We buy rehabilitation equipment by open tender for a network of public children's hospitals.
Our therapists walk children who cannot stand by hand, two adults to a child. They want a wheeled, powered gait trainer that carries the child and moves the legs.

1. Volume: 100 a year, mid-priced. Cost matters, but after safety.
2. Child: up to 40 kg, at times all on one foot. Hip to knee 250 to 310 mm, knee to ankle 220 to 270 mm, pelvis 220 to 270 mm wide, thighs up to 140 mm across and calves up to 85 mm.
3. Movement: hips from 15 degrees back to 90 forward, knees from straight to 80, one full stride in 4 s. Each child's range can be restricted.
4. Feet follow the floor, and a dropped foot does not drag.
5. Weight: the child walks with any share of the weight carried, from none to all, and the therapist can read it. The share varies by no more than 75 N either way while the pelvis rises and falls 20 mm.
6. Height: hips down to 470 mm for transfer, and up until the longest legs hang 25 mm clear of the floor, within 90 s. A power failure must not drop the child, who can then be lowered by hand.
7. Armrests and trunk support take 200 N each.
8. The frame passes a 900 mm clear doorway, is at most 1,200 mm long and 1,300 mm high, and weighs at most 90 kg. One therapist pushes it, with up to 300 N at the handles.
9. It runs for 3 hours on a charge.
10. The therapist and a helper beside the child can each stop all movement.
11. It is used indoors, wiped down with disinfectant daily, has no gaps that trap fingers, and complies with IEC 60601-1 and IEC 80601-2-78.

## Design

**Where the child hangs**

The first question is what holds 40 kg up. An overhead hoist is the usual answer, but a child with a 580 mm leg stands well over a metre tall. With straps and a spreader above the head, the frame passes the 1,300 mm limit. So I hold the pelvis from behind, on a carriage that runs up and down in a tube frame. The posts then end at 1,180 mm.

The price is an overhung load. The child's 400 N acts 327 mm ahead of the guide rods, and the two legs' 124 N acts 334 mm ahead: 172 N m. Hip plates and armrests add about 20. Each rod has two long ball bushes 97 mm apart, so each bush sees 192 / 0.097 / 2 = 990 N, against 1,400 rated. The rods are 20 mm, hardened and chromed.

The same overhang sets the base. The front castors stand 580 mm ahead of the posts, so the child's weight falls well inside the wheels. Whether 300 N at the handles can tip the frame, so that it needs ballast, has to be worked out.

**Lift and weight support**

The lift moves 350 mm, which puts the empty hip axis between 423 and 773 mm. A Tr16 x 2 screw hangs from the top bar. Its lead angle is 2.4 degrees, so it locks itself and needs no brake. Carriage and legs weigh about 339 N and the child 400 N; I rate the lift at 1,500 N. That takes 1.65 N m at a friction of 0.1, and the gear motor gives 1.8 at 150 rpm, or 5 mm/s. Under 1,500 N the top bar, a 40 x 40 x 2 tube on a 666 mm span, sees about 134 MPa at its middle, where it is drilled for screw and lock nut. S235 yields at 235.

If the carriage were fixed to the nut, the child's share of the load would jump at every step. A counterweight cures that, but it must balance child and carriage, and some 75 kg on top of the frame breaks the mass limit. Two coil springs do it instead. The nut carries a yoke, two drawbars hang from the yoke, and the carriage stands on a spring on each. Together they give 6.6 N/mm. Raising the nut 30 mm takes 200 N off the child's legs, and a child who hangs free sinks 59 of the 64 mm available. A load cell over each spring reads the share.

The screw runs in a guard tube whose slots are 4 mm wide, too narrow for a child's finger. A safety nut runs unloaded under the lift nut. Under a cap on the top bar, a hex key turns the screw by hand.

The carriage runs 30.5 mm clear of the posts, since a finger needs 25; posts 23 mm further in would leave 7.5. The low end switch stands in that gap, on the right post, and sees the carriage's end cap by light across the 25 mm that remain. An inductive switch reaches only 4. Whether it tells the white cap from the chromed rod behind, and sees through a film of disinfectant: to be tested.

The child sits in a padded webbing sling. A rigid saddle would stand between the swinging thighs.

**A joint that fits in 106 mm**

With the pelvis set to its widest, the knee drive starts 202 mm from the middle, and posts and rails stand at 333. That leaves 131 mm, or 106 once a finger has its 25. A motor with planetary stages in line comes to some 150 mm at this torque. So hip and knee share a flat drive: a frameless motor 50 mm across, a size 20 strain wave set at 160 to 1, and one crossed roller bearing. Under its cover it is 100 mm deep, which leaves 31 mm to the rail.

- Torque: 0.25 N m x 160 x 0.65 = 26 N m rated, and about 70 at peak. The gear set is rated at 40, so the peak is for moments only.
- Need at the hip: with half the weight carried I estimate 19 N m in single stance on the shortest legs. Scaled to the longest (645/505) that is 24.
- Speed: in swing the knee turns 30 degrees in a twelfth of the stride, or 90 deg/s at 4 s. The drive gives 120.

Dowels carry the torque from flexspline to hub, and from hub to hip plate or thigh slide. At 70 N m, the two on a 38 mm circle take 1,840 N each. A hardened pin in an arc slot ends the travel, and two M12 set screws bring either end in by steps of 15 degrees. A gauge on the gear housing reads the torque that the joint really bears, so a spasm trips the drive whatever the gear's friction.

**Legs and feet**

Thigh and shank are milled 6061 links with black anodised slides, clamped by two M6 screws each. At 4 kN a screw and a friction of 0.15 they hold 1,200 N, against 400 N of child. Cuffs are open troughs closed by a strap, so one size covers the range.

I leave the ankle unpowered, because a third drive would hang its mass at the end of the leg. Two springs centre the foot at about 0.15 N m a degree, and a stop screw can hold the toes up to 5 degrees above level. The footplate is bent from 4 mm 5052. With 400 N on its middle, 46 mm from the flange, a 62 mm strip of the bend sees about 111 MPa, against roughly 190 at yield. But IEC 60601-1 asks for a factor of 2.5 on tensile strength, and 228 / 111 is 2.1: a miss. The plate must be 5 mm thick, which gives 71 MPa.

**Making a hundred a year**

At this volume I avoid tooling where I can. The frame is sawn tube, drilled in jigs and welded. Sheet parts are laser-cut and bent, with flat end walls welded in. Links, brackets and hangers are milled, and drive housings turned. Heel cups and the holster are printed in nylon. The exceptions are the moulded foam pads and the thigh and shank covers. The covers are moulded in ABS at 200 of each a year; their stepped, rounded shells need 1 degree of draft and a 2.5 mm wall.

A 25.6 V, 20 Ah battery feeds a left and a right drive rail. The stop button behind the console and the hand-held stop each have a contact in two loops, and either loop cuts both rails. Cable runs from the console to a junction box on the carriage, then by conduit into each hip.

The base is welded and coated first. Upper posts and rods follow, the carriage is lowered over the rods, and the top bar closes the frame. The support springs go in from below, then the legs, each on six M5 screws that can still be reached through the hip pad. Armrests and harness follow. Console door, computer, hood and battery go on last, so they come off first in service.

**Against the list**

1. Volume suits the processes. Price: not costed; the parts must be priced before release.
2. Lengths met: 240 to 320 and 215 to 275 mm. Pelvis met: 216 to 276 mm. One-foot load met by calculation at the length clamps, 1,200 N against 400, but missed at the footplate until it is thicker; the whole leg: to be tested. Thigh and calf girth: to be tested on children.
3. Met: hip 20 back to 100 forward, knee 0 to 90, 120 deg/s against 90. Restricting each child's range is missed: the glued hip and knee pads cover the stops' set screws, so these pads must be made removable.
4. Met in range: 20 degrees up, 15 down. Spring feel: to be tested. The stop screw can hold a dropped foot level, but its clearance in swing has to be worked out.
5. Variation: 10 mm x 6.6 = 66 N from the springs, but the ball bushes' friction comes on top: at 0.003, 4 x 990 N give 12 N before their seals. That makes 78 against 75, a miss, so softer springs with more travel have to be worked out. The load cells' reading of the share: to be tested. The share from none to all is missed for heavy children. With no support, a 40 kg child on the longest legs needs about 49 N m at the hip, so only children up to some 21 kg walk that way. Gear set and motor at the hip must be rated for 49 N m and a margin, since the need is my estimate; that costs mass, current and the drive shared with the knee, whose own need has to be worked out. The support springs have only 5 mm, or 33 N, to spare, so they must be set anew for the heavier hips and the lock.
6. Heights and time met: 423 mm at the bottom, or about 439 where the low end switch sees the end cap, against 470. At the top the longest legs clear the floor by 34 mm with toes down and the springs sagged, or about 30 where the high end switch acts, against 25; a 580 mm leg gains 15 more. Full travel takes 70 s, against 90. Without power the screw holds, but a child who walked unsupported sinks some 60 mm onto the springs, a miss until the carriage has its lock. Lowering with the key also turns the gear motor backward: to be tested.
7. Armrest met: 200 N at the grip, 313 mm out, gives 93 MPa in the tube, against about 205 at yield. The trunk support relies on two hand-tightened knobs: to be tested.
8. Size met: 865 mm wide with every castor pedal swung out, 1,080 long, 1,180 high. Mass is estimated at 69 kg, but a tally of the pieces comes nearer 79, and the changes below add to that, so it must be weighed. Handles met: 150 N sideways on one pulls each of its screws with 1,200 N, and an M8 bears over 10,000.
9. A new battery: to be tested. 512 Wh / 120 W = 4.3 h, but only 3.2 h with 5 A for the drives and 1.2 A for the logic, and the stronger hips and the lock will draw more. An aged battery: to be tested, but at 80% the sum is 16 / 6.2 = 2.6 h, a miss. That draw alone takes 3 x 6.2 / 0.8 = 23 Ah, so the battery must be larger, by as much as the new current demands once it is measured.
10. Missed until the carriage has its lock: either stop cuts the drives, but the child still sinks. The circuit is to be tested.
11. Guard slots met. Gaps beside posts and rails met: fingers need 25 mm, and have 31 between shank cover and base rail at the widest setting, 30.5 between carriage and post, and 25 at the low end switch. Missed in at least two places: the coils of the support springs, some 5 mm apart, can trap a finger, and so can the open gap at the float buffers behind the carriage, which under a hanging child closes from 12 + 59 = 71 mm when the carriage rises. Buffers and springs need a cover. A rigid one round the open gap would meet the top bar at the top of the stroke, so one that folds or telescopes has to be worked out. Disinfectant and both standards: to be tested.

One danger and one trade-off remain. The joints have no brakes, so after a stop the legs yield slowly and a half-supported child sinks about 30 mm onto the springs. A lock must hold the carriage to the drawbars, which have to be longer to give it a place, and must spring shut at either stop, a power failure or a tripped drive; its force has to be worked out. And with the 25 mm that fingers need beside the knee, a pelvis set more than 6 mm a side wider takes a wider frame, for which the doorway leaves only 35 mm.

The model below has none of these changes yet. The lock, the cover for buffers and springs, the stronger hips, the softer springs and their new setting, the thicker footplates, the removable pads and the larger battery must be in it before release.

design.py (build123d, millimetres) builds the pieces and their assembly, and ends with product, the parts list, where each made piece names the folder of its shop programs. Its other words: bodies: what moves as one, the first standing still; joins: how the copies of a body hold; joints: a tree, each at 0 in the pose drawn; stops: copies that meet at the end of a range; couples: gears, screws, belts and cables; rolls: how it runs on the floor; springs: their two ends; cables: drawn only; order: each copy with the way it comes from, and how far; show: about six seconds of the product at work; along: threaded on before the wire is fixed; slings: cloth or cord fast to two bodies; carries: the load of its use; yearly: how many are made in a year; spec: the ratings, loads, sizes and flows of such a product; drives: what moves each axis; tools: tool points with their payload; tolerances: datums, sizes and fits that matter, by piece. Part 1 of 6:

FILE: design.py
"""Children's gait rehabilitation frame: two powered exoskeleton legs on a lifting pelvis carriage. The child faces -x; the left leg is at -y."""
import math
from functools import cache

from build123d import *


# ---- Data sheet: strain wave cup set 20
STRAIN_OD = 70  # circular spline outer diameter, h7
STRAIN_W = 7.5  # circular spline width
STRAIN_PCD = 62  # its bolt circle
STRAIN_N = 12  # its screws, class 12.9; some makers drill 16 from size 17 up
STRAIN_HOLE = 3.5  # its screw holes
STRAIN_L = 33.5  # length over all
STRAIN_PD = 50.8  # pitch diameter of the teeth
STRAIN_BOSS = 32  # output boss diameter
STRAIN_BORE = 16  # output boss bore, H7
STRAIN_BPCD = 24  # output bolt circle
STRAIN_BN = 8  # output screws
STRAIN_BHOLE = 3.5  # output screw holes
STRAIN_PIN = 3  # four dowel holes between them, H7
STRAIN_P = 4.7  # how far the input hub stands above the circular spline
STRAIN_HUB = 20.9  # input hub diameter
STRAIN_SHAFT = 9  # motor shaft bore, H7
STRAIN_KEY = 3  # keyway width; 0: held by set screws alone
STRAIN_KH = 1.4  # keyway depth in the hub
STRAIN_SET = 3  # set screws in the hub, two at 90 degrees

# ---- Data sheet: housed ball bush 20, long
LINEAR_SHAFT = 20  # shaft diameter (h6, hardened)
LINEAR_H = 21  # shaft's centre from the seat
LINEAR_W = 54  # width
LINEAR_L = 96  # length along the shaft
LINEAR_T = 41  # overall height
LINEAR_WING = 35  # height at the screws
LINEAR_D = 32  # bush diameter
LINEAR_LB = 84  # length of the bush or bushes inside
LINEAR_BX = 40  # screws' pitch across
LINEAR_BY = 70  # screws' pitch along the shaft
LINEAR_TH = 6  # thread in the seat
LINEAR_DEEP = 12  # thread depth
LINEAR_HOLE = 5.2  # hole on through the block, for a smaller screw from the far side

# ---- Data sheet: blind rivet nut M5
RIVET_D = 5  # thread
RIVET_BODY = 6.9  # body diameter
RIVET_HEAD = 10  # head diameter
RIVET_HT = 1  # head thickness
RIVET_L = 13  # whole length before setting
RIVET_TL = 5.5  # threaded length, at the far end
RIVET_NECK = 5.6  # bore of the thin-walled neck

# ---- Data sheet: stop button 22
ESTOP_D = 22  # threaded body in the hole
ESTOP_COLLAR = 29.5  # collar diameter
ESTOP_COLLAR_H = 11  # collar height
ESTOP_HEAD = 40  # mushroom head diameter
ESTOP_HEAD_H = 19  # head height
ESTOP_RISE = 39  # head's top above the panel, without a key
ESTOP_TRAVEL = 5  # travel to the latch
ESTOP_KEY_D = 0  # lock barrel in the head, 0 for twist release
ESTOP_PANEL = 2  # panel thickness that it is drawn for
ESTOP_MAX_PANEL = 5  # thickest panel
ESTOP_NUT = 29  # fixing ring diameter
ESTOP_NUT_H = 6  # fixing ring height
ESTOP_DEEP = 47  # depth behind the panel's front, without solder tabs
ESTOP_BLOCK_W = 10  # width of one contact block
ESTOP_BLOCK_L = 38  # length of the contact blocks
ESTOP_BLOCKS = 2  # contact blocks side by side
ESTOP_SCREW = 5.5  # head of a terminal screw, turned from behind (0: solder tabs)
ESTOP_TERM_W = 0  # solder tab's width (0: screw terminals)
ESTOP_TERM_T = 0  # solder tab's thickness
ESTOP_TERM_L = 0  # solder tab's length

# ---- Frame
TUBE, TUBE_WALL, TUBE_R = 40, 2, 3
LIGHT_WALL = 1.5  # cross members, side rails and rear posts
HALF = TUBE / 2
RAIL_Y, RAIL_Z, RAIL_FRONT, RAIL_REAR = 353, 130, -607, 377  # so far out, fingers have 25 beside the low end switch, and more beside carriage and shank covers
RAIL_TOP, INNER_Y, OUTER_Y = RAIL_Z + HALF, RAIL_Y - HALF, RAIL_Y + HALF
CASTOR_X = (-580, 340)
CASTOR_PAD = (44, 32, 12)
CASTOR_H, WHEEL_D, WHEEL_W, WHEEL_Y, TRAIL = 98, 75, 16, 13, 24
CROSS_X = (160, 332)
REAR_X, SIDE_Z = 190, 650
SIDE_TOP, SIDE_END, END_PLATE_T = SIDE_Z + HALF, REAR_X + HALF, 8
SPLICE_Z, SPLICE_L, SPLICE_T, SPLICE_BOLT_X, SPLICE_BOLT_Z = 762, 96, 3, -9, 29
POST_TOP = 1177
PLUG_HEAD = 3
BAR, BAR_R, SPIGOT_L = 35, 2, 140  # square bar inside the tubes
BAR_PLAY = (TUBE - 2 * TUBE_WALL - BAR) / 2
TOP_Z, BLOCK_L, BLOCK_SCREW_Y = 1010, 88, 252
HANDLE_D, HANDLE_WALL, HANDLE_FOAM, HANDLE_X, HANDLE_Z, BEND_R = 25, 2, 42, 222, (970, 1120), 50
BACKING = (32, 210, 5)  # stiffens the post behind each handle
PUSH_D, PUSH_BALL, PUSH_L = 20, 24, 110
VENT, BUSH_HOLE, RIVET_NUT_HOLE, CLINCH_HOLE = 6, 16, 7, 5.4

# ---- Lift
ROD_D, ROD_Y, ROD_Z, ROD_TOP = 20, 270, 262, 1026
ROD_PAD, ROD_SHIM = (32, 60, 8), 1  # the shim is picked from 0.5 to 1.5, so that the rods stand parallel
FOOT_BOSS, FOOT_FLANGE, FOOT_TIP, FOOT_BOLT = 20, 10, 28, 21
FOOT_SLIT, FOOT_CLAMP_Y = 1.5, -21.5
ROD_FLOOR = 4  # each rod is screwed down on the floor of its foot
LIFT = (-112, 238)  # the top of the stroke leaves 25 for fingers under the top bar
LEAD_D, LEAD, LIFT_LEAD = 16, 4, 2  # Tr16 x 4 sets the width; Tr16 x 2 lifts, and at 2.4 degrees it stays locked while the child steps
JOURNAL, END_WASHER, LOCK_NUT_HOLE = 10, (24, 3), 25
LIFT_NUT_D, LIFT_NUT_L, SAFETY_NUT_L, NUT_GAP, NUT_SPIGOT = 30, 40, 16, 1, (22, 5)  # the safety nut runs unloaded under the lift nut
FIN_T, FIN_REACH, FIN_BOLT = 3, 30, (24.5, 5)  # a fin on each side of the nut reaches through the guard and carries the yoke, so that the screw is loaded on its axis
YOKE_Z, YOKE_BORE, YOKE_EAR = (77, 97), 40, (-10, 12, 10)
FLOAT, BUFFER = (-64, 12), (24, 5)  # the carriage floats on two springs between rubber buffers; each mm that the nut is raised takes 6.6 N off the child's legs
SUPPORT_D, SUPPORT_WIRE, SUPPORT_COILS, SUPPORT_FREE, SUPPORT_L = 38, 3.8, 16, 204, 153  # as fitted, they bear the carriage and the empty legs
DRAWBAR_D, DRAWBAR_Y, DRAWBAR_PLAY = 12, 44, 1  # the play lets the screw and the guide rods stray from each other
SUPPORT_FLANGE, SUPPORT_SPIGOT = 5, 2
BRACKET_W, BRACKET_LEG, SHELF_T, BRACKET_BOLT = 40, 7, 8, (10, 70)
CELL_BORE, CELL_D, CELL_H, CELL_BOLT = 18, 38, 10, 15.5  # a load cell over each spring weighs what the frame bears
GUARD_D, GUARD_WALL, GUARD_SLOT = 35, 1.5, 4  # the slots are too narrow for a child's finger (ISO 13857)
GUARD_SPIGOT_L, GUARD_FOOT_L, HEAD_BOLT = 20, 16, 8.5  # the guard's foot bears the lower end of the screw
GEAR_HEAD, GEAR_HEAD_H, LIFT_MOTOR_D, LIFT_MOTOR_END, LIFT_CABLE_Y = 34, 30, 32, 160, 205
SWITCH_Z, SWITCH_HOLES, SWITCH_Y, SWITCH_TAB = (433, 958), 8, 50, (30, 62, 3)  # the low one sees the end cap and the high one the yoke, 4 before the hard stop
CLIP_Y, CLIP_MIDDLE, CLIP_Z, TOP_CLIP_Y, BATTERY_CLIP_Z = 345, 4.3, (477, 560), 125, (400, 570)

# ---- Carriage
CARRIAGE_Z, CARRIAGE_W, CARRIAGE_H, CARRIAGE_T = 627, 600, 194, 10
BUSH_SEAT, BUSH_Z = LINEAR_H, 48.5
PLATE_X = -BUSH_SEAT - CARRIAGE_T
GUARD_SLOT_TOP = CARRIAGE_Z + YOKE_Z[1] + LIFT[1] - GUARD_SLOT / 2
SAFETY_NUT_Z = YOKE_Z[1] - LIFT_NUT_L - NUT_GAP - SAFETY_NUT_L
GUARD_Z = CARRIAGE_Z + SAFETY_NUT_Z + LIFT[0] - GUARD_FOOT_L
SHELF_Z = YOKE_Z[0] - BUFFER[1] - FLOAT[1]
CELL_Z = SHELF_Z - SHELF_T - CELL_H
SUPPORT_TOP = CELL_Z - SUPPORT_FLANGE
SUPPORT_SLEEVE = (SUPPORT_L + FLOAT[0] - BUFFER[1]) / 2
DRAWBAR_END = SUPPORT_TOP - SUPPORT_L - SUPPORT_FLANGE - SUPPORT_SPIGOT
PLATE_WINDOWS = [(0, -10, 64, 130), (-195, 0, 80, 90), (195, 0, 80, 90)]  # middle, width and height
SHEET = 1
FRONT_X, CAP_REAR_X, CAP_Y, WINDOW_Y, WINDOW_H = -115, 22, 301.5, 257, 100
CAP_SCREW_Z, STRIP_SCREW_Y = (79, -47), (-220, -80, 80, 220)
CAP_TOP = CARRIAGE_H / 2 + SHEET + 0.1  # the flanges of each end cap are screwed to the edges of the plate
CHEEK_T, CHEEK_Y, CHEEK_BOLT, CHEEK_GRIP = 12, ROD_Y + LINEAR_BX / 2, BUSH_Z - LINEAR_BY / 2, 70  # two screws draw each cheek and the plate onto the ball bushes
GUIDE_Z, GUIDE_Y, GUIDE_L, GUIDE_PITCH, GUIDE_H = 70, 180, 140, 60, 28  # profile rail 15
RUNNER_L, RUNNER_W, RUNNER_HOLES = 61.4, 34, 26
SLIDER_Y, SLIDER_W, SLIDER_H, SLIDER_T = 178, 50, 180, 12
WIDTH = (-10, 20)  # 216 to 276 between the hip pads; over 6 more a side, and a finger could be trapped between shank cover and base rail
WIDTH_PIN, STOP_Z = 8, GUIDE_Z - 12.5
STOP_Y = (SLIDER_Y + WIDTH[0] - (RUNNER_L + WIDTH_PIN) / 2, SLIDER_Y + WIDTH[1] + (RUNNER_L + WIDTH_PIN) / 2)
SCREW_X, NUT_D, NUT_FLANGE, NUT_PCD = -93, 24, 42, 33
SLIDER_X = PLATE_X - GUIDE_H - SLIDER_T
BLOCK_FRONT, BLOCK_H, BLOCK_T, BLOCK_BOLT_Z = -131, 92, 18, 22
BLOCK_BOLTS = [(-122, -36), (-122, -8), (-122, 20), (-82, -37)]
SPACER_D, SPACER_Y, SPACER_Z = 16, 50, 36
JUNCTION, JUNCTION_Y, JUNCTION_SCREW, GLAND_PITCH, GLAND_L = (80, 56, 32), 112, 35, 26, 12

# ---- Pelvis, armrests and harness
HIP_X, HIP_Z, HIP_Y, HIP_PLATE_T, HIP_PLATE_R, HIP_PLATE_TOP, HIP_PAD_T = -334, 535, 158, 15, 70, 660, 25
HIP_PLATE_HOLES = [(7, 86), (88, 64), (190, 86)]
ARM_D, ARM_WALL, ARM_X, ARM_Y, ARM_Z, ARM_FOOT = 22, 2.5, -187, 178, 652, 548
GRIP_X, GRIP_TOP, GRIP_D, GRIP_START = -500, 800, 32, -412
HOLDER_X, HOLDER_Z, HOLDER_W, HOLDER_BOLT_X, HOLDER_BOLT_Z = (-216, -135), (566, 602), 40, (-208, -165, -150), 594
KNOB_Z, ARM_STEP, INDEX_D, KNOB_STUD = 586, 15, 8.1, 40  # the knob's stud runs through holder and tube, in one of two cross holes
REST, REST_X, REST_BOARD, REST_SCREW, PIPING = (240, 86, 38), -320, (150, 50, 2), 30, 3
REST_BASE = (190, 46, 1.5)  # glued under the foam
BACK_X, BACK_T, BACK_W, BACK_Z, BACK_R = -128, 5, 224, (520, 900), 45
BACK_PAD, BACK_PAD_Z = (220, 246, 60), 773
BACK_TRAVEL, BACK_BOARD, BACK_POST_D, BACK_POST_Z = 70, (150, 170, 4), 16, (745, 825)  # the back pad slides forward until it lines up with the cushion
BACK_CLAMP, BACK_CLAMP_BOLT, BACK_KNOB, BACK_KNOB_X = (52, 36, 20), 18, (25, 16), 14
BACK_WINDOWS = [(0, 595, 64, 110), *((s * 62, 700, 60, 70) for s in (-1, 1))]  # middle, width and height
PELVIS_PAD, CUSHION, CUSHION_Z = (90, 120, 70), (200, 120, 58), 585  # pumped from 25 to 75 thick, the cushion stands 106 to 56 behind the hip axis
SLING_W, SLING_DROP, SLING_R, SADDLE_PAD = 50, 80, 60, (64, 12)  # the child sits in a padded webbing sling that hangs from the belt
BELT_HANGER_X, BELT_HANGER_Z, BELT_HANGER_NOTCH = -307, 650, (42, 604)  # the belt hangs from each hip plate by a strap, in a notch of the pad
REST_EDGES, BACK_PAD_EDGES = (15, 19), (38, 20)
WEB, STRAP_W, BELT_W, BELT_Z, BELT_X, BELT_Y, BELT_SCREW_Y, BELT_KEEPER_Z = 2, 38, 80, 608, -388, 117, 88, 20
WAIST_Y, WAIST_R, BELT_STRAP_W, STITCHED, TAIL = 102, 50, 50, 80, 70  # the belt as drawn is 610 round, and its straps take in or let out 130
BELT_BUCKLE, BUCKLE_BAR, BUCKLE_BITE = (96, 62, 10), (36, 5, 6), 0.4  # place, width and height of the bar that each strap wraps, and how far the bridge pinches it
SLING_BAR = 44  # a third bar, under the buckle's middle, sets the sling's length
KEEPER_W, KEEPER_T, KEEPER_SCREW = 14, 2, 10
SHOULDER_W, SHOULDER_T, SHOULDER_Y, SHOULDER_BUCKLE_Z, SHOULDER_X, SHOULDER_Z, SHOULDER_R, UNDERARM_Z = 52, 5, 66, 862, -300, 915, 70, 775
HARNESS_TAIL, HARNESS_FOLD = (56, 84), 13  # past its buckle each strap of a shoulder loop is folded up; the two let out 240
BULB_X, BULB_Y, BULB_Z, BULB_D, HOSE_D, TEE_Z, TEE_L, GAUGE_Z = -143, 190, 366, 42, 8, 462, 12, 509

# ---- Console and battery box
CONSOLE_X, TRAY_T, TRAY_H, CONSOLE_SCREW = (70, 225), 1.5, 24, (143, 659)
COVER_Y = OUTER_Y + 1 + SHEET / 2
HOOD_PATH = [(-COVER_Y, SIDE_Z), (-COVER_Y, 737, 3), (-160, 838, 150), (15, 838, 45), (15, SIDE_TOP + 0.5)]
HOUSING_PATH = [(50, SIDE_TOP + 0.5), (50, 925, 3), (COVER_Y, 925, 3), (COVER_Y, SIDE_Z)]
HOUSING_PLUGS = [(95, 797), (112, 835)]  # spare cable entries in the wall that faces the hood
WALL_SCREW_Y, WALL_SCREW_Z, DOOR_PLAY = (-250, -40, 100, 260), 657, 0.5
LEDGE_L, LEDGE_LEG, LEDGE_SCREW, LEDGE_DROP = 240, 22, 100, 12
PANEL_AT, PANEL_SIZE, PANEL_T, ROCKER = (-323, 702), (50, 58), 2, (19.2, 12.9)
STOP_AT, SCREEN_AT, SCREEN, SCREEN_HOLES = (-90, 775), (200, 835), (200, 130), (184, 114)
COMPUTER_AT, COMPUTER, COMPUTER_HOLES = (140, -130), (100, 130, 36), (80, 146)
POWER_AT, POWER_BOARD, POWER_HOLES, BOARD_T = (147, 170), (130, 136), (120, 126), 1.6
POWER_Z, PLUG_H, POWER_FUSE, LIFT_ENTRY_Z = SIDE_TOP - TRAY_T + 10, 12, (22, -12), 890
HAND_STOP, HAND_STOP_Z, HAND_STOP_HEAD, GLANDS = (44, 40, 100), 590, 30, {"legs": 20, "hand stop": 16}  # stands in a holster outside the right post, with nothing over its head, and is taken to the front
HOLSTER_H, HOLSTER_WALL, HOLSTER_BACK, HOLSTER_FLOOR, HOLSTER_PLAY, HOLSTER_SLOT, HOLSTER_SCREWS = 60, 3, 6, 5, 0.5, 20, (12, 46)
TRAY_BUSHES = {"switches": (110, -20), "computer": (185, -20), "switches in": (110, 75), "computer in": (185, 75), "legs": (110, 268), "ends": (150, 270), "battery": (185, 275), "hand stop": (130, 296)}
POWER_PLUGS = {"battery": (0, -12), "legs": (0, 58), "low end": (46, 62), "high end": (32, 62), "hand stop": (-40, 62), "lift": (-52, -36),
               "stop": (-44, -61), "main": (-24, -61), "computer": (42, -61), "screen": (22, -61), "charger": (58, 46)}
BOX, BOX_AT, LID_H, LID_SCREW_Y, LID_SCREW_Z, BOX_BOLT_Y, LID_PLAY = (200, 300, 186), (250, 114), 26, 79, 14, 115, 0.3
BATTERY, MAT_T, BATTERY_STRAP_W, BATTERY_BOLT_Y, POLES = (130, 196, 146), 4, 40, 112, (45, 72)
BATTERY_PAD, BATTERY_SQUEEZE, POLE, POLE_FUSE = (36, 160, 6), 0.3, (14, 6), (34, 14, 12, 1.5)
STRAP_H = MAT_T + BATTERY[2] + (1 - BATTERY_SQUEEZE) * BATTERY_PAD[2]

# ---- Joint drive, along z from the face of the upper link
RATIO = 160
LINK_Z, LINK_T, LINK_R, LINK_W, LINK_WALL_Z = 2, 10, 63.2, 70.6, 20
LINK_TOP = LINK_Z + LINK_T
RING_D, RING_OD, RING_B, RING_Z = 50, 80, 13, 8.5  # crossed roller bearing
RING_TOP = RING_Z + RING_B
SEAL_OD, SEAL_B, RELIEF_D, RELIEF_Z = 58, 4, 66, 6.3
CLAMP_GAP = 0.3  # the gear housing stands this far off the link, so that it clamps the outer ring
PRESSER_T, PRESSER_PCD, PRESSER_GAP = 2, 43, 0.1  # the presser ring clamps the inner ring on the hub
PILOT_D, HUB_PCD, HUB_SHOULDER, HUB_TOP = 20, 38, 58, 24
HUB_PIN, HUB_PIN_IN, CUP_PIN_IN = 5, 7, 6  # dowels carry the torque from flexspline to hub, and from hub to link
CUP_BOSS_TOP, WAVE_TOP = HUB_TOP + 0.084 * STRAIN_PD, HUB_TOP + STRAIN_L
SPLINE_TOP = WAVE_TOP - STRAIN_P
SPLINE_Z = SPLINE_TOP - STRAIN_W
CASE_OD, CASE_PCD, CASE_FLANGE, CUP_WASHER_T = 100, 90, 24, 3
SHIELD_TOP, BELL_FLANGE, BELL_OD, BELL_TOP = SPLINE_TOP + 5, SPLINE_TOP + 9, 55, 88.8
BALL_D, BALL_OD, BALL_B, BALL_Z = 12, 21, 5, (59, 82.5)  # 6801
BALL_SEAT = BALL_OD + 0.025  # for retaining compound
STATOR_OD, STATOR_ID, STACK, STACK_Z, ROTOR_BORE = 50, 35, 8, 67.5, 26  # frameless motor 50 x 8
KEY, KEY_L, KEY_Z, KEY_SEAT = STRAIN_KEY, 8, 52, 2.7
SHAFT_BORE, SHAFT_END, SENSE_D, SENSE_Z, SENSE_BUSH, MAGNET_Z, MAGNET_H = 3.5, 43, 2.5, 14, (4, 3), 88.3, 2.5
BOARD_D, BOARD_PCD, BOARD_GAP, LEAD_HOLE, LEAD_Z = 100, 44, 4, 4.5, 65.3
JOINT_PLUG_R, JOINT_PLUG_H, JOINT_PLUGS = 41, 12, {"in": 180, "out": 0, "phases": 105, "hall": 255, "gauge": 290}
BOARD_Z = BELL_TOP + BOARD_GAP
STOP_R, STOP_PIN, PIN_GRIP = 54, 6, 0.02  # holes for dowels are reamed undersize
LIMIT_SCREW, LIMIT_L, LIMIT_STEP = 12, 12, 15  # two set screws block each stop slot where the child's range ends; they are drawn parked beyond its ends
TORQUE_GAUGE, TORQUE_GAUGE_Z = (10, 8, 1), 36  # a shear gauge on the gear housing reads the torque that the joint really bears

# ---- Legs, with x down the limb, y forward on the right leg and z outward
THIGH, SHANK, THIGH_TRAVEL, SHANK_TRAVEL = 240, 215, 80, 60
HIP_RANGE, KNEE_RANGE, ANKLE_RANGE = (-20, 100), (0, 90), (-15, 20)
POSE = {-1: (-4, 19), 1: (14, 4)}
DRUM_R, DRUM_H, TAIL_W, TAIL_H, RIB_W, COVER_WALL = 66, 100, 76, 50, 46, 2.5
CROWN_H, RIM_W, CROWN_W, BLEND = 4.5, 10, 8, 5
THIGH_TAIL, SHANK_TAIL, CONDUIT_D, EXIT_Z = 169, 195, 16, 71  # the shank's tail clears rod and rod foot with the longest thigh swung back
HIP_ENTRY_Z, KNEE_ENTRY_Z = 60, 66
ELBOW, KNEE_LEAD = (16, 6.5), 6.5  # reach and height of the spout at each end of the knee's cable, and the cable
HIP_ELBOW, HIP_THREAD, HIP_LAND = (30, 16, 22), 20, (28, 4, 44)  # reach, height and diameter of the fitting that grips conduit and lead at the hip; width, wall and lower end of its nut's flat
DRAFT, END_DRAFT, TAIL_SLANT = 1, 3, 20  # degrees
COVER_SCREWS, COVER_SCREW_Z = (80, 140), 14
SLIDE_W, SLIDE_T, SLIDE_START, SLIDE_HEAD_R = 40, 12, 54, 66
KNEE_Z = LINK_TOP + SLIDE_T
THIGH_LINK_END, THIGH_TONGUE_END, SHANK_LINK_END = 164, 214, 180
THIGH_CLAMPS, SHANK_CLAMPS, CLAMP_SINK = (72, 122), (72, 97), 3.5
TICK_PITCH, TICK = 5, (1, 0.2)  # each slide has a scale that is read at the end of its link
CUFF_X, CUFF_W, CUFF_T, CUFF_ROLL, CUFF_BOLT_X, CUFF_BOLT_Y = 120, 55, 4, 34, 10, 26
WING_L, WING_ANGLE, WING_SCREW = 44, 60, 32  # each cuff is an open trough with two flared wings, and its strap closes it
THIGH_CUFF, SHIN_CUFF = (52, (62, 132, 55)), (35, (46, 116, 42))  # half the trough's floor, and the far corner of the strap's loop; they take a thigh of 160 and a calf of 97
THIGH_STRAP_TAIL = 100
KEY_WAY = 8  # cuffs keep this far from the middle of the link, so that a key reaches the clamp screws at every length
BUCKLE_L, BUCKLE_T, BUCKLE_SCREW = 14, 5, 23
LINER_T, LINER_W, PAD_T, KNEE_PAD_R = 8, 80, 10, 62
CUFF_ARM_X, CUFF_ARM_W, CUFF_ARM_T, CUFF_ARM_BOLT, CUFF_STEP = 150, 32, 12, 22, 12
POST_Y, POST_W, POST_H, POST_X = 76, 16, 24, 45
SLEEVE, SLEEVE_PLAY, SLEEVE_CAP_T, SLEEVE_SCREW = (52, 40, 10), 0.1, 4, (21, 13)  # the post's foot closes round the arm, so that the knob bears no prying
SHIN_X, SHIN_Z, SHIN_BOLT, SHIN_PLATE, SHIN_PAD_X, SHIN_PAD_DEEP = 75, -85, 14, (60, 8, -116), (5, 135), 66
SHIN_Y = POST_Y + POST_W / 2 - CUFF_T / 2
SHIN_SLOT = (40, 4.5)  # the shell is set sideways in two slots, under washers
SEAT_X, SEAT_W, SEAT_BOLT = (181, 191), 62, 9
SPRING_D, SPRING_WIRE, SPRING_Y, SPRING_Z, SPRING_FREE, SPRING_COILS = 12.5, 1.8, 24, 5.6, 47, 11
SPRING_PIN, SPRING_PIN_IN = 6, 5  # each spring is captive on a pin at both ends
HANGER_Z, HANGER_SHOULDER, HANGER_BOLT, FOOT_PIN, FOOT_PIN_Y = (0.2, 11), 14, (39, 13), 6, 25  # two dowels carry the forefoot's moment from the plate to the hanger
ANKLE_D, ANKLE_HEAD, ANKLE_STOP_R, ANKLE_PIN, ANKLE_PAD = 16, 24, 28, 10, (60, 6)
TOE_STOP_TIP = ANKLE_STOP_R * math.sin(math.radians(-ANKLE_RANGE[0])) + ANKLE_PIN / 2  # run in from here, the stop screw holds a dropped foot at up to 5 above level
SPRING_L = SHANK + HANGER_SHOULDER - SEAT_X[1]
SOLE_X, FOOT_T, FOOT_BEND, SOLE_T, HEEL, TOE, FOOT_W, FOOT_STRAP_Y = 50, 4, 7, 3, -72, 113, 96, 70
HEEL_L, HEEL_FLOOR, HEEL_SCREW, HEEL_STEP = 48, 4, (HEEL + 20, 16), 15  # the heel cup has a second place for a small foot
FOOT_Z = HANGER_Z[0] - FOOT_W / 2

# ---- Standard parts
PITCH = {3: 0.5, 4: 0.7, 5: 0.8, 6: 1, 8: 1.25, 10: 1.5, 12: 1.75}
CLEAR = {3: 3.4, 4: 4.5, 5: 5.5, 6: 6.6, 8: 9}
TAP_DRILL = {3: 2.5, 4: 3.3, 5: 4.2, 6: 5, 8: 6.8, 12: 10.2}
CAP_HEAD = {3: (5.5, 2.5), 4: (7, 3), 5: (8.5, 4), 6: (10, 5), 8: (13, 6)}  # ISO 4762: head, key
BUTTON_HEAD = {3: (5.7, 2), 4: (7.6, 2.5), 5: (9.5, 3), 6: (10.5, 4), 8: (14, 5)}  # ISO 7380
SUNK_HEAD = 2.24  # ISO 10642, times the thread

UP, DOWN, FORE, AFT, LEFT, RIGHT = (0, 0, 1), (0, 0, -1), (-1, 0, 0), (1, 0, 0), (0, -1, 0), (0, 1, 0)
STANDING = (Align.CENTER, Align.CENTER, Align.MIN)
SIDES = (-1, 1)
CUT = Mode.SUBTRACT


# ---- Sketches and features
def seat(origin, z=UP, x=None):
    return Location(Plane(origin=origin, z_dir=z, x_dir=x))


def polar(r, angle):
    return r * math.cos(math.radians(angle)), r * math.sin(math.radians(angle))


def bolt_circle(pcd, count, z, start=0):
    return [(*polar(pcd / 2, start + 360 * k / count), z) for k in range(count)]


def grid(xs, ys, zs):
    return [(x, y, z) for x in xs for y in ys for z in zs]


def about(middle, half):
    return middle - half, middle + half


def across(point, half):
    return grid(about(point[0], half), [point[1]], [point[2]])


def path(points, close=False):
    """Lines through (x, y); a third number rounds that corner, or chamfers it if negative."""
    corners = []
    for k, point in enumerate(points):
        here = Vector(*point[:2])
        if len(point) < 3:
            corners.append([here])
            continue
        a, b = ((Vector(*points[j % len(points)][:2]) - here).normalized() for j in (k - 1, k + 1))
        half, r = math.radians(a.get_angle(b)) / 2, point[2]
        reach = r / math.tan(half) if r > 0 else -r
        middle = [here + (a + b).normalized() * (r / math.sin(half) - r)] if r > 0 else []
        corners.append([here + a * reach, *middle, here + b * reach])
    edges = []
    for k, corner in enumerate(corners):
        if len(corner) > 1:
            edges.append(Edge.make_three_point_arc(*corner) if len(corner) == 3 else Edge.make_line(*corner))
        onward = corners[(k + 1) % len(corners)][0]
        if (close or k + 1 < len(corners)) and (onward - corner[-1]).length > 1e-6:
            edges.append(Edge.make_line(corner[-1], onward))
    return Wire(edges)


def outline(points):
    return Face(path(points, close=True))


def beside(points, gap):
    """The open path that runs gap to the left of this one."""
    ways = [(Vector(*b[:2]) - Vector(*a[:2])).normalized() for a, b in zip(points, points[1:])]
    moved = []
    for point, a, b in zip(points, ways[:1] + ways, ways + ways[-1:]):
        spot = Vector(*point[:2]) + Vector(-a.Y - b.Y, a.X + b.X) * (gap / (1 + a.dot(b)))
        moved.append((spot.X, spot.Y, *(r - math.copysign(1, a.cross(b).Z) * gap for r in point[2:])))
    return moved


def band(points, thickness):
    """The section of a bent strip with this middle line."""
    return outline(beside(points, -thickness / 2) + beside(points, thickness / 2)[::-1])


def prism(face, plane, start, end, mode=Mode.ADD):
    extrude(plane.offset(start) * face, amount=end - start, dir=plane.z_dir, mode=mode)


def block(xs, ys, zs, mode=Mode.ADD):
    with Locations([(sum(xs) / 2, sum(ys) / 2, sum(zs) / 2)]):
        Box(*(abs(b - a) for a, b in (xs, ys, zs)), mode=mode)


def lathe(points, mode=Mode.ADD):
    """Revolves (radius, z) about z."""
    revolve(Plane.XZ * outline(points), axis=Axis.Z, mode=mode)


def ring(bore, outside, z0, z1, mode=Mode.ADD):
    lathe([(bore / 2, z0), (outside / 2, z0), (outside / 2, z1), (bore / 2, z1)], mode)


def holes(points, way, d, depth, blind=False, thread=0, thread_depth=0, sink=0, reamed=False, flat=False):
    """Drilled holes that enter at the points and run along way."""
    r = d / 2
    mouth = [(sink / 2, 0), (r, sink / 2 - r)] if sink else [(thread / 2, 0), (thread / 2, thread_depth), (r, thread_depth)] if thread else [(r, 0)]
    if thread and not blind:
        section = [(0, 0), *mouth[:2], (0, depth)]
    else:
        section = [(0, 0), *mouth, (r, depth), (0, depth + (0.6 * r if blind and not flat else 0))]
    tool = Solid.revolve(Plane.XZ * outline(section), 360, Axis.Z)
    add([seat(point, way) * tool for point in points], mode=CUT)


def tapped(points, way, thread, depth, blind=True):
    holes(points, way, TAP_DRILL[thread], depth + (3 * PITCH[thread] if blind else 0), blind, thread, depth)


def cleared(points, way, thread, depth, sunk=False):
    holes(points, way, CLEAR[thread], depth, sink=SUNK_HEAD * thread * sunk)


def cutout(points, way, d, depth):
    """Round holes that are cut with the outline, or printed."""
    with Locations([seat(point, way) for point in points]):
        Cylinder(d / 2, depth, align=STANDING, mode=CUT)


def arc_slot(r, angles, width, z0, z1):
    """A slot for a stop pin that swings between two angles."""
    with BuildSketch(Plane.XY.offset(z0)) as slot:
        SlotArc(Edge.make_circle(r, start_angle=angles[0], end_angle=angles[1]), width)
    extrude(slot.sketch, amount=z1 - z0, dir=UP, mode=CUT)


def long_slot(plane, centre, length, width, start, end, angle=0):
    with BuildSketch(plane.offset(start)) as slot:
        with Locations([centre]):
            SlotCenterToCenter(length, width, rotation=angle)
    extrude(slot.sketch, amount=end - start, dir=plane.z_dir, mode=CUT)


def rounded(width, height, r, x=0, y=0):
    return outline([(x + a * width / 2, y + b * height / 2, r) for a, b in ((-1, -1), (1, -1), (1, 1), (-1, 1))])


def square_tube(plane, start, end, wall=TUBE_WALL):
    prism(rounded(TUBE, TUBE, TUBE_R), plane, start, end)
    prism(rounded(TUBE - 2 * wall, TUBE - 2 * wall, TUBE_R - wall), plane, start, end, CUT)


def scale_lines(first, travel):
    """(x, from y, to y) of each tick; every second one is long."""
    return [(first - k * TICK_PITCH, 9, 12 if k % 2 else 15) for k in range(travel // TICK_PITCH + 1)]


def engrave(lines, z):
    with BuildSketch(Plane.XY.offset(z)) as ticks:
        for x, start, end in lines:
            with Locations((x, (start + end) / 2)):
                SlotCenterToCenter(end - start, TICK[0], rotation=90)
    extrude(ticks.sketch, amount=TICK[1], both=True, mode=CUT)


def round_tube(points, outside, bore):
    """A tube along a path in the xz plane."""
    line = Plane.XZ * path(points)
    with BuildSketch(Plane(line @ 0, z_dir=line % 0)) as section:
        Circle(outside / 2)
        Circle(bore / 2, mode=CUT)
    sweep(section.sketch, path=line)


def pillow(size, corner, front, back):
    prism(rounded(*size[:2], corner), Plane.XY, 0, size[2])
    fillet(edges().group_by(Axis.Z)[-1], front)
    fillet(edges().group_by(Axis.Z)[0], back)


def pan(length, width, height, t):
    """A sheet box, open toward +z: bent at a radius of one thickness, with the walls at +-x lapping the corners."""
    r, zone = 1.5 * t, 2 * t + 0.5
    for plane, span, across in ((Plane.XZ, length, width), (Plane.YZ, width, length)):
        a = (span - t) / 2
        prism(band([(-a, height), (-a, t / 2, r), (a, t / 2, r), (a, height)], t), plane, *about(0, across / 2 - zone))
    for s in SIDES:
        block((s * length / 2, s * (length / 2 - t)), about(0, width / 2), (zone, height))
        block(about(0, length / 2 - t - 0.2), (s * width / 2, s * (width / 2 - t)), (zone, height))


# ---- Frame
def make_rail():
    with BuildPart() as rail:
        square_tube(Plane.YZ, RAIL_FRONT, RAIL_REAR)
        holes(grid(CASTOR_X, [0], [-HALF]), UP, 13, TUBE_WALL)
        holes(grid((0, REAR_X), [0], [HALF]), DOWN, VENT, TUBE_WALL)
    return rail.part


def make_cross_member():
    with BuildPart() as member:
        square_tube(Plane.ZX, -INNER_Y, INNER_Y, LIGHT_WALL)
        holes(grid([0], about(BOX_AT[1], BOX_BOLT_Y), [HALF]), DOWN, RIVET_NUT_HOLE, LIGHT_WALL)
    return member.part


def post(side, bottom, top):
    """A length of the main post, with z from its lower end; the right one carries the low end switch and the holster."""
    within = lambda heights: [z - bottom for z in heights if bottom < z < top]
    with BuildPart() as tube:
        square_tube(Plane.XY, 0, top - bottom)
        cleared(grid([SPLICE_BOLT_X], [side * HALF], within(about(SPLICE_Z, SPLICE_BOLT_Z))), (0, -side, 0), 8, TUBE_WALL)
        if bottom < ROD_Z:
            holes(grid([0], [-side * HALF], within(about(ROD_Z + FOOT_BOSS / 2, FOOT_BOLT))), (0, side, 0), 8, TUBE_WALL)
        else:
            for (x, y), heights in (((0, side), [TOP_Z + BAR_PLAY]), ((-1, 0), HANDLE_Z)):  # each screw goes in through a plugged hole and bears on the far wall
                holes(grid([x * HALF], [y * HALF], within(heights)), (-x, -y, 0), BUSH_HOLE, TUBE_WALL)
                cleared(grid([-x * HALF], [-y * HALF], within(heights)), (x, y, 0), 8, TUBE_WALL)
        if side > 0 and bottom < ROD_Z:
            tapped(grid(about(0, SWITCH_HOLES), [-HALF], within(SWITCH_Z[:1])), RIGHT, 3, TUBE_WALL, blind=False)
            holes(grid([0], [HALF], within(HAND_STOP_Z + z for z in HOLSTER_SCREWS)), LEFT, RIVET_NUT_HOLE, TUBE_WALL)
    return tube.part


def make_left_post():
    return post(-1, RAIL_TOP, SPLICE_Z)


def make_right_post():
    return post(1, RAIL_TOP, SPLICE_Z)


def make_left_upper_post():
    return post(-1, SPLICE_Z, POST_TOP)


def make_right_upper_post():
    return post(1, SPLICE_Z, POST_TOP)


def make_rear_post():
    with BuildPart() as tube:
        square_tube(Plane.XY, 0, SIDE_Z - HALF - RAIL_TOP, LIGHT_WALL)
    return tube.part


def make_side_rail():
    with BuildPart() as tube:
        square_tube(Plane.YZ, HALF, SIDE_END, LIGHT_WALL)
        holes([(CONSOLE_SCREW[0], -HALF, CONSOLE_SCREW[1] - SIDE_Z)], RIGHT, RIVET_NUT_HOLE, TUBE)
    return tube.part


def make_castor_pad():
    with BuildPart() as pad:
        prism(rounded(*CASTOR_PAD[:2], 3), Plane.XY, 0, CASTOR_PAD[2])
        tapped([(0, 0, CASTOR_PAD[2])], DOWN, 12, CASTOR_PAD[2], blind=False)
    return pad.part


def make_rod_pad():
    with BuildPart() as pad:
        prism(rounded(*ROD_PAD[:2], 3), Plane.XY, 0, ROD_PAD[2])
        tapped(grid([0], about(0, FOOT_BOLT), [ROD_PAD[2]]), DOWN, 6, ROD_PAD[2], blind=False)
    return pad.part


def make_rod_shim():
    with BuildPart() as shim:
        prism(rounded(*ROD_PAD[:2], 3), Plane.XY, 0, ROD_SHIM)
        cutout(grid([0], about(0, FOOT_BOLT), [0]), UP, CLEAR[6], ROD_SHIM)
    return shim.part


def make_handle_backing():
    """The origin is at the lower screw."""
    width, length, t = BACKING
    with BuildPart() as bar:
        prism(rounded(width, length, 2, 0, length / 2 - 20), Plane.XY, 0, t)
        cutout(grid([0], (0, HANDLE_Z[1] - HANDLE_Z[0]), [0]), UP, CLEAR[8], t)
    return bar.part


def make_rail_end_plate():
    with BuildPart() as plate:
        prism(rounded(TUBE, TUBE, TUBE_R), Plane.XY, 0, END_PLATE_T)
        tapped([(0, 0, END_PLATE_T)], DOWN, 8, END_PLATE_T, blind=False)
    return plate.part


def make_splice_spigot():
    with BuildPart() as bar:
        prism(rounded(BAR, BAR, BAR_R), Plane.XY, *about(0, SPIGOT_L / 2))
        tapped(grid([SPLICE_BOLT_X], [-BAR / 2], about(0, SPLICE_BOLT_Z)), RIGHT, 8, 18)
    return bar.part


def make_splice_plate():
    with BuildPart() as plate:
        prism(rounded(TUBE - 2, SPLICE_L, 2), Plane.XY, 0, SPLICE_T)
        cutout(grid([SPLICE_BOLT_X], about(0, SPLICE_BOLT_Z), [0]), UP, CLEAR[8], SPLICE_T)
    return plate.part


def handle_path(inset):
    return [(inset, 0), (HANDLE_X - HALF, 0, BEND_R), (HANDLE_X - HALF, HANDLE_Z[1] - HANDLE_Z[0], BEND_R), (inset, HANDLE_Z[1] - HANDLE_Z[0])]


def make_handle():
    with BuildPart() as handle:
        round_tube(handle_path(0), HANDLE_D, HANDLE_D - 2 * HANDLE_WALL)
    return handle.part


def make_push_grip():
    r, ball = PUSH_D / 2, PUSH_BALL / 2
    with BuildPart() as grip:
        lathe([(0, 0), (r, 0, -0.5), (r, PUSH_L - 28), (ball, PUSH_L - 20), (ball, PUSH_L, 10), (0, PUSH_L)])
        tapped([(0, 0, 0)], UP, 8, 24)
    return grip.part


# ---- Lift
def make_rod_foot():
    """The rod stands along z; the flange lies toward +y, and a screw draws the slit tip shut."""
    half, face = ROD_PAD[0] / 2, INNER_Y - ROD_PAD[2] - ROD_SHIM - ROD_Y
    a, b, back = FOOT_BOSS / 2, ROD_PAD[1] / 2, face - FOOT_FLANGE
    with BuildPart() as foot:
        prism(outline([(face, -b), (face, b), (back, b, 2), (back, a, 6.2), (-FOOT_TIP, a, 2), (-FOOT_TIP, -a, 2), (back, -a, 6.2), (back, -b, 2)]), Plane.YZ, -half, half)
        cutout([(0, 0, a)], DOWN, ROD_D + 0.01, FOOT_BOSS - ROD_FLOOR)
        cleared([(0, 0, ROD_FLOOR - a)], DOWN, 8, ROD_FLOOR)
        cleared(grid([0], [face], about(0, FOOT_BOLT)), LEFT, 6, FOOT_FLANGE)
        block(about(0, FOOT_SLIT / 2), (-FOOT_TIP, 0), (-a, a), CUT)
        cleared([(half, FOOT_CLAMP_Y, 0)], FORE, 5, half - FOOT_SLIT / 2)
        tapped([(-half, FOOT_CLAMP_Y, 0)], AFT, 5, half - FOOT_SLIT / 2, blind=False)
    return foot.part


def make_top_bar():
    with BuildPart() as bar:
        square_tube(Plane.ZX, -INNER_Y, INNER_Y)
        holes(grid([0], about(0, ROD_Y), [-HALF]), UP, ROD_D + 1, TUBE_WALL)
        holes([(0, 0, -HALF)], UP, LEAD_D + 1, TUBE_WALL)
        cleared(grid(about(0, HEAD_BOLT), about(0, HEAD_BOLT), [-HALF]), UP, 4, TUBE_WALL)
        holes([(0, 0, HALF)], DOWN, LOCK_NUT_HOLE, TUBE_WALL)
        cleared(grid([0], about(0, BLOCK_SCREW_Y), [HALF]), DOWN, 6, TUBE_WALL)
        holes([(HALF, LIFT_CABLE_Y, 0)], FORE, BUSH_HOLE, TUBE_WALL)
    return bar.part


def make_bar_block():
    """Fills each end of the top bar and takes the guide rod, which stands at the origin."""
    end = INNER_Y - ROD_Y
    with BuildPart() as bar:
        prism(rounded(BAR, BAR, BAR_R), Plane.ZX, end - BLOCK_L, end)
        holes([(0, 0, -BAR / 2)], UP, ROD_D + 0.2, BAR)
        tapped([(0, end, 0)], LEFT, 8, 20)
        tapped([(0, BLOCK_SCREW_Y - ROD_Y, BAR / 2)], DOWN, 6, 12)
    return bar.part


GUARD_FIT = GUARD_D / 2 - GUARD_WALL - 0.15


def make_guard_spigot():
    r, bore = GUARD_FIT, LEAD_D / 2 + 0.5
    with BuildPart() as spigot:
        lathe([(bore, 0), (r, 0, -0.5), (r, GUARD_SPIGOT_L, -0.5), (bore, GUARD_SPIGOT_L)])
        cleared(grid(about(0, HEAD_BOLT), about(0, HEAD_BOLT), [0]), UP, 4, GUARD_SPIGOT_L)
        for s in SIDES:
            tapped([(0, s * r, GUARD_SPIGOT_L / 2)], (0, -s, 0), 4, r - bore + 0.5, blind=False)
    return spigot.part


def make_guard_foot():
    """Joins the two halves of the slit guard, and holds the screw's lower bush."""
    r, bore = GUARD_FIT, JOURNAL / 2 + 1
    with BuildPart() as foot:
        lathe([(bore, 0), (r, 0, -0.5), (r, GUARD_FOOT_L, -0.5), (bore, GUARD_FOOT_L)])
        for s in SIDES:
            tapped([(s * r, 0, GUARD_FOOT_L / 2)], (-s, 0, 0), 4, r - bore + 0.5, blind=False)
    return foot.part


def make_guard_tube():
    """Hangs from z = 0; the nuts' fins run in its two slots."""
    top = TOP_Z - HALF
    with BuildPart() as tube:
        ring(GUARD_D - 2 * GUARD_WALL, GUARD_D, GUARD_Z - top, 0)
        long_slot(Plane.XZ, (0, GUARD_Z - top), 2 * (GUARD_SLOT_TOP - GUARD_Z), GUARD_SLOT, -GUARD_D, GUARD_D, 90)
        cleared([(0, -GUARD_D / 2, -GUARD_SPIGOT_L / 2)], RIGHT, 4, GUARD_D)
        cleared([(-GUARD_D / 2, 0, GUARD_Z + GUARD_FOOT_L / 2 - top)], AFT, 4, GUARD_D)
    return tube.part


def make_switch_tab():
    """Hangs behind the top bar; the high end switch sits at the origin."""
    width, length, t = SWITCH_TAB
    with BuildPart() as tab:
        prism(rounded(width, length, 3, 0, length / 2 - 10), Plane.XY, 0, t)
        tapped(across((0, 0, t), SWITCH_HOLES), DOWN, 3, t, blind=False)
    return tab.part


FIN_BOLTS = grid([FIN_T / 2], about(0, FIN_BOLT[0]), about(sum(YOKE_Z) / 2, FIN_BOLT[1]))


def make_lift_yoke():
    """Reaches round the back of the guard, from fin to fin; a drawbar hangs from each ear."""
    (front, back, ear), r = YOKE_EAR, YOKE_BORE / 2
    near, far = about(DRAWBAR_Y, ear)
    half = [(r + 12, 14, 14), (back, near, 6), (back, far, 4), (front, far, 4), (front, near, 2), (FIN_T / 2, near, 3.2), (FIN_T / 2, r), (r, r, r - 2)]
    with BuildPart() as yoke:
        prism(outline(half + [(x, -y, *rest) for x, y, *rest in half[::-1]]), Plane.XY, *YOKE_Z)
        cleared(grid([0], about(0, DRAWBAR_Y), [YOKE_Z[1]]), DOWN, 6, YOKE_Z[1] - YOKE_Z[0], sunk=True)
        tapped(FIN_BOLTS, AFT, 5, 10.5)
    return yoke.part


def tie_rod(d, length, thread, depth):
    """Round bar that is tapped at both ends."""
    with BuildPart() as rod:
        lathe([(0, 0), (d / 2, 0, -0.5), (d / 2, length, -0.5), (0, length)])
        tapped([(0, 0, 0)], UP, thread, depth)
        tapped([(0, 0, length)], DOWN, thread, depth)
    return rod.part


def make_drawbar():
    return tie_rod(DRAWBAR_D, YOKE_Z[0] - DRAWBAR_END, 6, 17)


def make_spring_bracket():
    """Its shelf stands on the load cell; the drawbar is the z axis, and heights are those of the carriage."""
    back, low = BRACKET_LEG - BUSH_SEAT, SHELF_Z - SHELF_T
    with BuildPart() as bracket:
        prism(outline([(-BUSH_SEAT, low), (HALF, low), (HALF, SHELF_Z), (back, SHELF_Z), (back, YOKE_Z[1] - 2), (-BUSH_SEAT, YOKE_Z[1] - 2)]), Plane.XZ, *about(0, BRACKET_W / 2))
        holes([(0, 0, SHELF_Z)], DOWN, DRAWBAR_D + 4 * DRAWBAR_PLAY, SHELF_T)
        cleared(grid([0], about(0, CELL_BOLT), [SHELF_Z]), DOWN, 3, SHELF_T)
        cleared(grid([back], about(0, BRACKET_BOLT[0]), [BRACKET_BOLT[1]]), FORE, 6, BRACKET_LEG, sunk=True)
    return bracket.part


def make_spring_guide():
    """Seats one end of a support spring on z = 0, and keeps it straight; the two sleeves end the fall."""
    bore, sleeve, spigot, low = DRAWBAR_D / 2 + DRAWBAR_PLAY, SUPPORT_D / 2 - SUPPORT_WIRE - 0.5, CELL_BORE / 2 - 0.1, -SUPPORT_FLANGE - SUPPORT_SPIGOT
    with BuildPart() as guide:
        lathe([(bore, low), (spigot, low, -0.3), (spigot, -SUPPORT_FLANGE), (SUPPORT_D / 2, -SUPPORT_FLANGE, -0.5), (SUPPORT_D / 2, 0, -0.5), (sleeve, 0), (sleeve, SUPPORT_SLEEVE, -2), (bore, SUPPORT_SLEEVE)])
    return guide.part


def make_support_spring():
    with BuildPart() as spring:
        ring(SUPPORT_D - 2 * SUPPORT_WIRE, SUPPORT_D, 0, SUPPORT_L)
    return spring.part


# ---- Carriage
JUNCTION_HOLES = grid(about(0, GLAND_PITCH), [JUNCTION_SCREW], [0])
GUIDE_HOLES = [GUIDE_PITCH * k for k in (-1, 0, 1)]
GUIDE_BOLTS = [s * GUIDE_Y + y for s in SIDES for y in GUIDE_HOLES]
BUSH_BOLTS = [(s * y, t * z) for s in SIDES for t in SIDES for y in about(ROD_Y, LINEAR_BX / 2) for z in about(BUSH_Z, LINEAR_BY / 2) if (y, z) != (CHEEK_Y, CHEEK_BOLT)]

def make_carriage_plate():
    """x runs across the frame, y up; the front face is z = 0."""
    t = CARRIAGE_T
    with BuildPart() as plate:
        prism(rounded(CARRIAGE_W, CARRIAGE_H, 2), Plane.XY, 0, t)
        for x, y, width, height in PLATE_WINDOWS:
            prism(rounded(width, height, 12, x, y), Plane.XY, 0, t, CUT)
        tapped(grid(GUIDE_BOLTS, about(0, GUIDE_Z), [0]) + [(JUNCTION_Y + x, y, z) for x, y, z in JUNCTION_HOLES], UP, 4, t, blind=False)
        cleared([(*bolt, 0) for bolt in BUSH_BOLTS], UP, 6, t, sunk=True)
        cleared(grid(about(0, CHEEK_Y), about(0, CHEEK_BOLT), [0]), UP, 6, t)
        tapped(grid([y for s in SIDES for y in about(s * DRAWBAR_Y, BRACKET_BOLT[0])], [BRACKET_BOLT[1]], [t]), DOWN, 6, t, blind=False)
        cleared(grid(about(0, SPACER_Y), about(0, SPACER_Z), [t]), DOWN, 8, t, sunk=True)
        holes(grid([s * y for s in SIDES for y in STOP_Y], about(0, STOP_Z), [0]), UP, WIDTH_PIN - PIN_GRIP, t, reamed=True)
        for s in SIDES:
            tapped(grid([*STRIP_SCREW_Y, *about(0, ROD_Y)], [s * CARRIAGE_H / 2], [t / 2]), (0, -s, 0), 4, 9)
    return plate.part


def make_carriage_cheek():
    """Bears one end of the width screw, which is the origin; x aft, y up."""
    front, back, top = FRONT_X + SHEET - SCREW_X, PLATE_X - SCREW_X, CARRIAGE_H / 2 - 2
    with BuildPart() as cheek:
        prism(outline([(front, -top + 25, 3), (front + 25, -top + 25, 10), (back, -34), (back, 34), (front + 25, top, 10), (front, top, 3)]), Plane.XY, 0, CHEEK_T)
        holes([(0, 0, CHEEK_T)], DOWN, JOURNAL + 2, CHEEK_T, reamed=True)
        for y in about(0, CHEEK_BOLT):
            prism(rounded(40, 13, 1, back - CHEEK_GRIP - 20, y), Plane.XY, 0, CHEEK_T, CUT)
        cleared(grid([back], about(0, CHEEK_BOLT), [CHEEK_T / 2]), FORE, 6, CHEEK_GRIP)
        tapped(grid([front], CAP_SCREW_Z, [CHEEK_T / 2]), AFT, 5, 11)
    return cheek.part


RUNNER_BOLTS = [(y, z + dz) for y in about(0, RUNNER_HOLES / 2) for z in about(0, GUIDE_Z) for dz in about(0, RUNNER_HOLES / 2)]
SLIDER_BOLT_Y = HIP_Y + BLOCK_T / 2 - SLIDER_Y


def make_slider_plate():
    with BuildPart() as plate:
        prism(rounded(SLIDER_W, SLIDER_H, 4), Plane.XY, 0, SLIDER_T)
        cleared([(*bolt, 0) for bolt in RUNNER_BOLTS], UP, 4, SLIDER_T)
        cleared(grid([SLIDER_BOLT_Y], about(0, BLOCK_BOLT_Z), [0]), UP, 6, SLIDER_T)
    return plate.part


def make_nut_block():
    """Joins slider, width nut and hip plate; the screw's axis is the origin, x aft, y up."""
    front, back, top = BLOCK_FRONT - SCREW_X, SLIDER_X - SCREW_X, BLOCK_H / 2
    with BuildPart() as part:
        prism(outline([(front, -top, 3), (back, -top), (back, top), (front, top, 3)]), Plane.XY, 0, BLOCK_T)
        cutout([(0, 0, 0)], UP, NUT_D + 0.2, BLOCK_T)
        cleared([(x - SCREW_X, y, BLOCK_T) for x, y in BLOCK_BOLTS], DOWN, 6, BLOCK_T)
        tapped(bolt_circle(NUT_PCD, 4, BLOCK_T, 45), DOWN, 4, BLOCK_T, blind=False)
        tapped(grid([back], about(0, BLOCK_BOLT_Z), [BLOCK_T / 2]), FORE, 6, 15)
    return part.part


def limit_holes(ends, z):
    """Places for the two limit screws: one parking place beyond each end of a stop slot, and a row across the slot between them."""
    steps = (ends[1] - ends[0]) // LIMIT_STEP
    return [(*polar(STOP_R, ends[0] + (k + 0.5) * LIMIT_STEP), z) for k in (-2, *range(steps), steps + 1)]


HIP_SLOT, KNEE_SLOT = (270 - HIP_RANGE[1], 270 - HIP_RANGE[0]), (-KNEE_RANGE[1], -KNEE_RANGE[0])


def make_hip_plate():
    """The hip axis is the origin, x aft, y up."""
    t, r, top, back = HIP_PLATE_T, HIP_PLATE_R, HIP_PLATE_TOP - HIP_Z, SLIDER_X - 1 - HIP_X
    screw = (SCREW_X - HIP_X, CARRIAGE_Z - HIP_Z)
    low = screw[1] - BLOCK_H / 2
    with BuildPart() as plate:
        prism(outline([(-r, -r, r), (r + 10, -r, r), (2 * r, low, 20), (back, low, 2), (back, top, 2), (-r, top, 45)]), Plane.XY, 0, t)
        arc_slot(STOP_R, (HIP_SLOT[0] - 2, HIP_SLOT[1]), STOP_PIN + 2, 0, t)
        tapped(limit_holes(HIP_SLOT, t), DOWN, LIMIT_SCREW, t, blind=False)
        holes([(*screw, t)], DOWN, NUT_D + 1, t)
        holes([(0, 0, t)], DOWN, PILOT_D, t, reamed=True)
        cleared(bolt_circle(HUB_PCD, 6, t), DOWN, 5, t)
        holes(bolt_circle(HUB_PCD, 2, t, 90), DOWN, HUB_PIN + 0.02, t, reamed=True)
        tapped([(x - HIP_X, y + screw[1], t) for x, y in BLOCK_BOLTS], DOWN, 6, t, blind=False)
        tapped([(*hole, t) for hole in HIP_PLATE_HOLES], DOWN, 5, t, blind=False)  # for trunk supports
        tapped(across((BELT_HANGER_X - HIP_X, BELT_HANGER_Z - HIP_Z, t), KEEPER_SCREW), DOWN, 4, t, blind=False)
        cleared([(x - HIP_X, HOLDER_BOLT_Z - HIP_Z, t) for x in HOLDER_BOLT_X], DOWN, 6, t)
    return plate.part


def make_hip_pad():
    r, top, back = HIP_PLATE_R - 5, HIP_PLATE_TOP - HIP_Z - 5, HOLDER_X[0] - HIP_X
    with BuildPart() as pad:
        prism(outline([(-r, -r, r), (r + 10, -r, r), (back, 45, 30), (back, top, 20), (-r, top, 40)]), Plane.XY, 0, HIP_PAD_T)
        cutout([(0, 0, 0)], UP, HUB_PCD + 12, HIP_PAD_T)  # the leg's screws are reached through it
        prism(rounded(BELT_HANGER_NOTCH[0], 2 * (top + HIP_Z - BELT_HANGER_NOTCH[1]), 6, BELT_HANGER_X - HIP_X, top), Plane.XY, 0, HIP_PAD_T, CUT)
    return pad.part


def make_carriage_strip():
    """Covers the carriage above or below the window; the origin is the middle of its outer front edge."""
    t, leg = SHEET, (CARRIAGE_H - WINDOW_H) / 2 + SHEET
    with BuildPart() as strip:
        prism(band([(t / 2, -leg), (t / 2, -t / 2, 1.5 * t), (-BUSH_SEAT - FRONT_X, -t / 2)], t), Plane.XZ, *about(0, WINDOW_Y - 0.5))
        cutout(grid([PLATE_X + CARRIAGE_T / 2 - FRONT_X], STRIP_SCREW_Y, [0]), DOWN, CLEAR[4], t)
    return strip.part


def end_cap(side):
    """The origin is the middle of its outer front edge."""
    t, zone, top, deep = SHEET, 2 * SHEET + 0.5, CAP_TOP, CAP_Y + SHEET - WINDOW_Y
    y = lambda inward: -side * inward
    with BuildPart() as cap:
        prism(band([(t / 2, y(deep)), (t / 2, y(t / 2), 1.5 * t), (CAP_REAR_X - FRONT_X, y(t / 2))], t), Plane.XY, *about(0, top - zone))
        block((0, t), (y(zone), y(deep)), about(0, top))
        prism(band([(y(deep), t / 2 - top), (y(t / 2), t / 2 - top, 1.5 * t), (y(t / 2), top - t / 2, 1.5 * t), (y(deep), top - t / 2)], t), Plane.YZ, zone, CAP_REAR_X - FRONT_X)
        for s in SIDES:
            block((-BUSH_SEAT + 2 - FRONT_X, CAP_REAR_X - FRONT_X), (y(14), y(deep)), about(s * top, 2 * t), CUT)  # clears the guide rod
            cutout([(PLATE_X + CARRIAGE_T / 2 - FRONT_X, y(CAP_Y + t - ROD_Y), s * top)], (0, 0, -s), CLEAR[4], t)
        cutout(grid([0], [y(CAP_Y + t - CHEEK_Y)], CAP_SCREW_Z), AFT, CLEAR[5], t)
        if side > 0:
            cutout([(SCREW_X - FRONT_X, 0, 0)], LEFT, JOURNAL + 2, t)
    return cap.part


def make_left_end_cap():
    return end_cap(-1)


def make_right_end_cap():
    return end_cap(1)


# ---- Armrests, backrest and harness
def make_armrest_holder():
    """The tube stands at the origin; the faces at +-y are alike, so that it fits either hip plate."""
    h, half = HOLDER_Z[1] - HOLDER_Z[0], HOLDER_W / 2
    with BuildPart() as holder:
        prism(rounded(HOLDER_X[1] - HOLDER_X[0], HOLDER_W, 3, sum(HOLDER_X) / 2 - ARM_X), Plane.XY, 0, h)
        holes([(0, 0, h)], DOWN, ARM_D + 0.2, h)
        holes(grid([BULB_X - ARM_X], [ARM_Y - BULB_Y], [0]), UP, HOSE_D, 16, blind=True)
        for s in SIDES:
            tapped([(x - ARM_X, s * half, HOLDER_BOLT_Z - HOLDER_Z[0]) for x in HOLDER_BOLT_X], (0, -s, 0), 6, 12)
        tapped([(0, half, KNOB_Z - HOLDER_Z[0])], LEFT, 8, HOLDER_W, blind=False)
    return holder.part


ARM_PATH = [(0, ARM_FOOT - ARM_Z), (0, 0, BEND_R), (GRIP_X - ARM_X, 0, BEND_R), (GRIP_X - ARM_X, GRIP_TOP - 5 - ARM_Z)]


def make_armrest_tube():
    with BuildPart() as tube:
        round_tube(ARM_PATH, ARM_D, ARM_D - 2 * ARM_WALL)
        holes(grid([0], [ARM_D / 2], [KNOB_Z - ARM_Z - k * ARM_STEP for k in range(2)]), LEFT, INDEX_D, ARM_D)
        cleared(grid(about(REST_X - ARM_X, REST_SCREW), [0], [-ARM_D / 2]), UP, 4, ARM_D)
    return tube.part


def make_pad_board():
    with BuildPart() as board:
        prism(rounded(*REST_BOARD[:2], 22), Plane.XY, 0, REST_BOARD[2])
        cutout(across((0, 0, 0), REST_SCREW), UP, CLEAR[4] + 0.5, REST_BOARD[2])
    return board.part


def make_pad_base():
    with BuildPart() as base:
        prism(rounded(*REST_BASE[:2], 20), Plane.XY, 0, REST_BASE[2])
        cutout(across((0, 0, 0), REST_SCREW), UP, CLINCH_HOLE, REST_BASE[2])
    return base.part
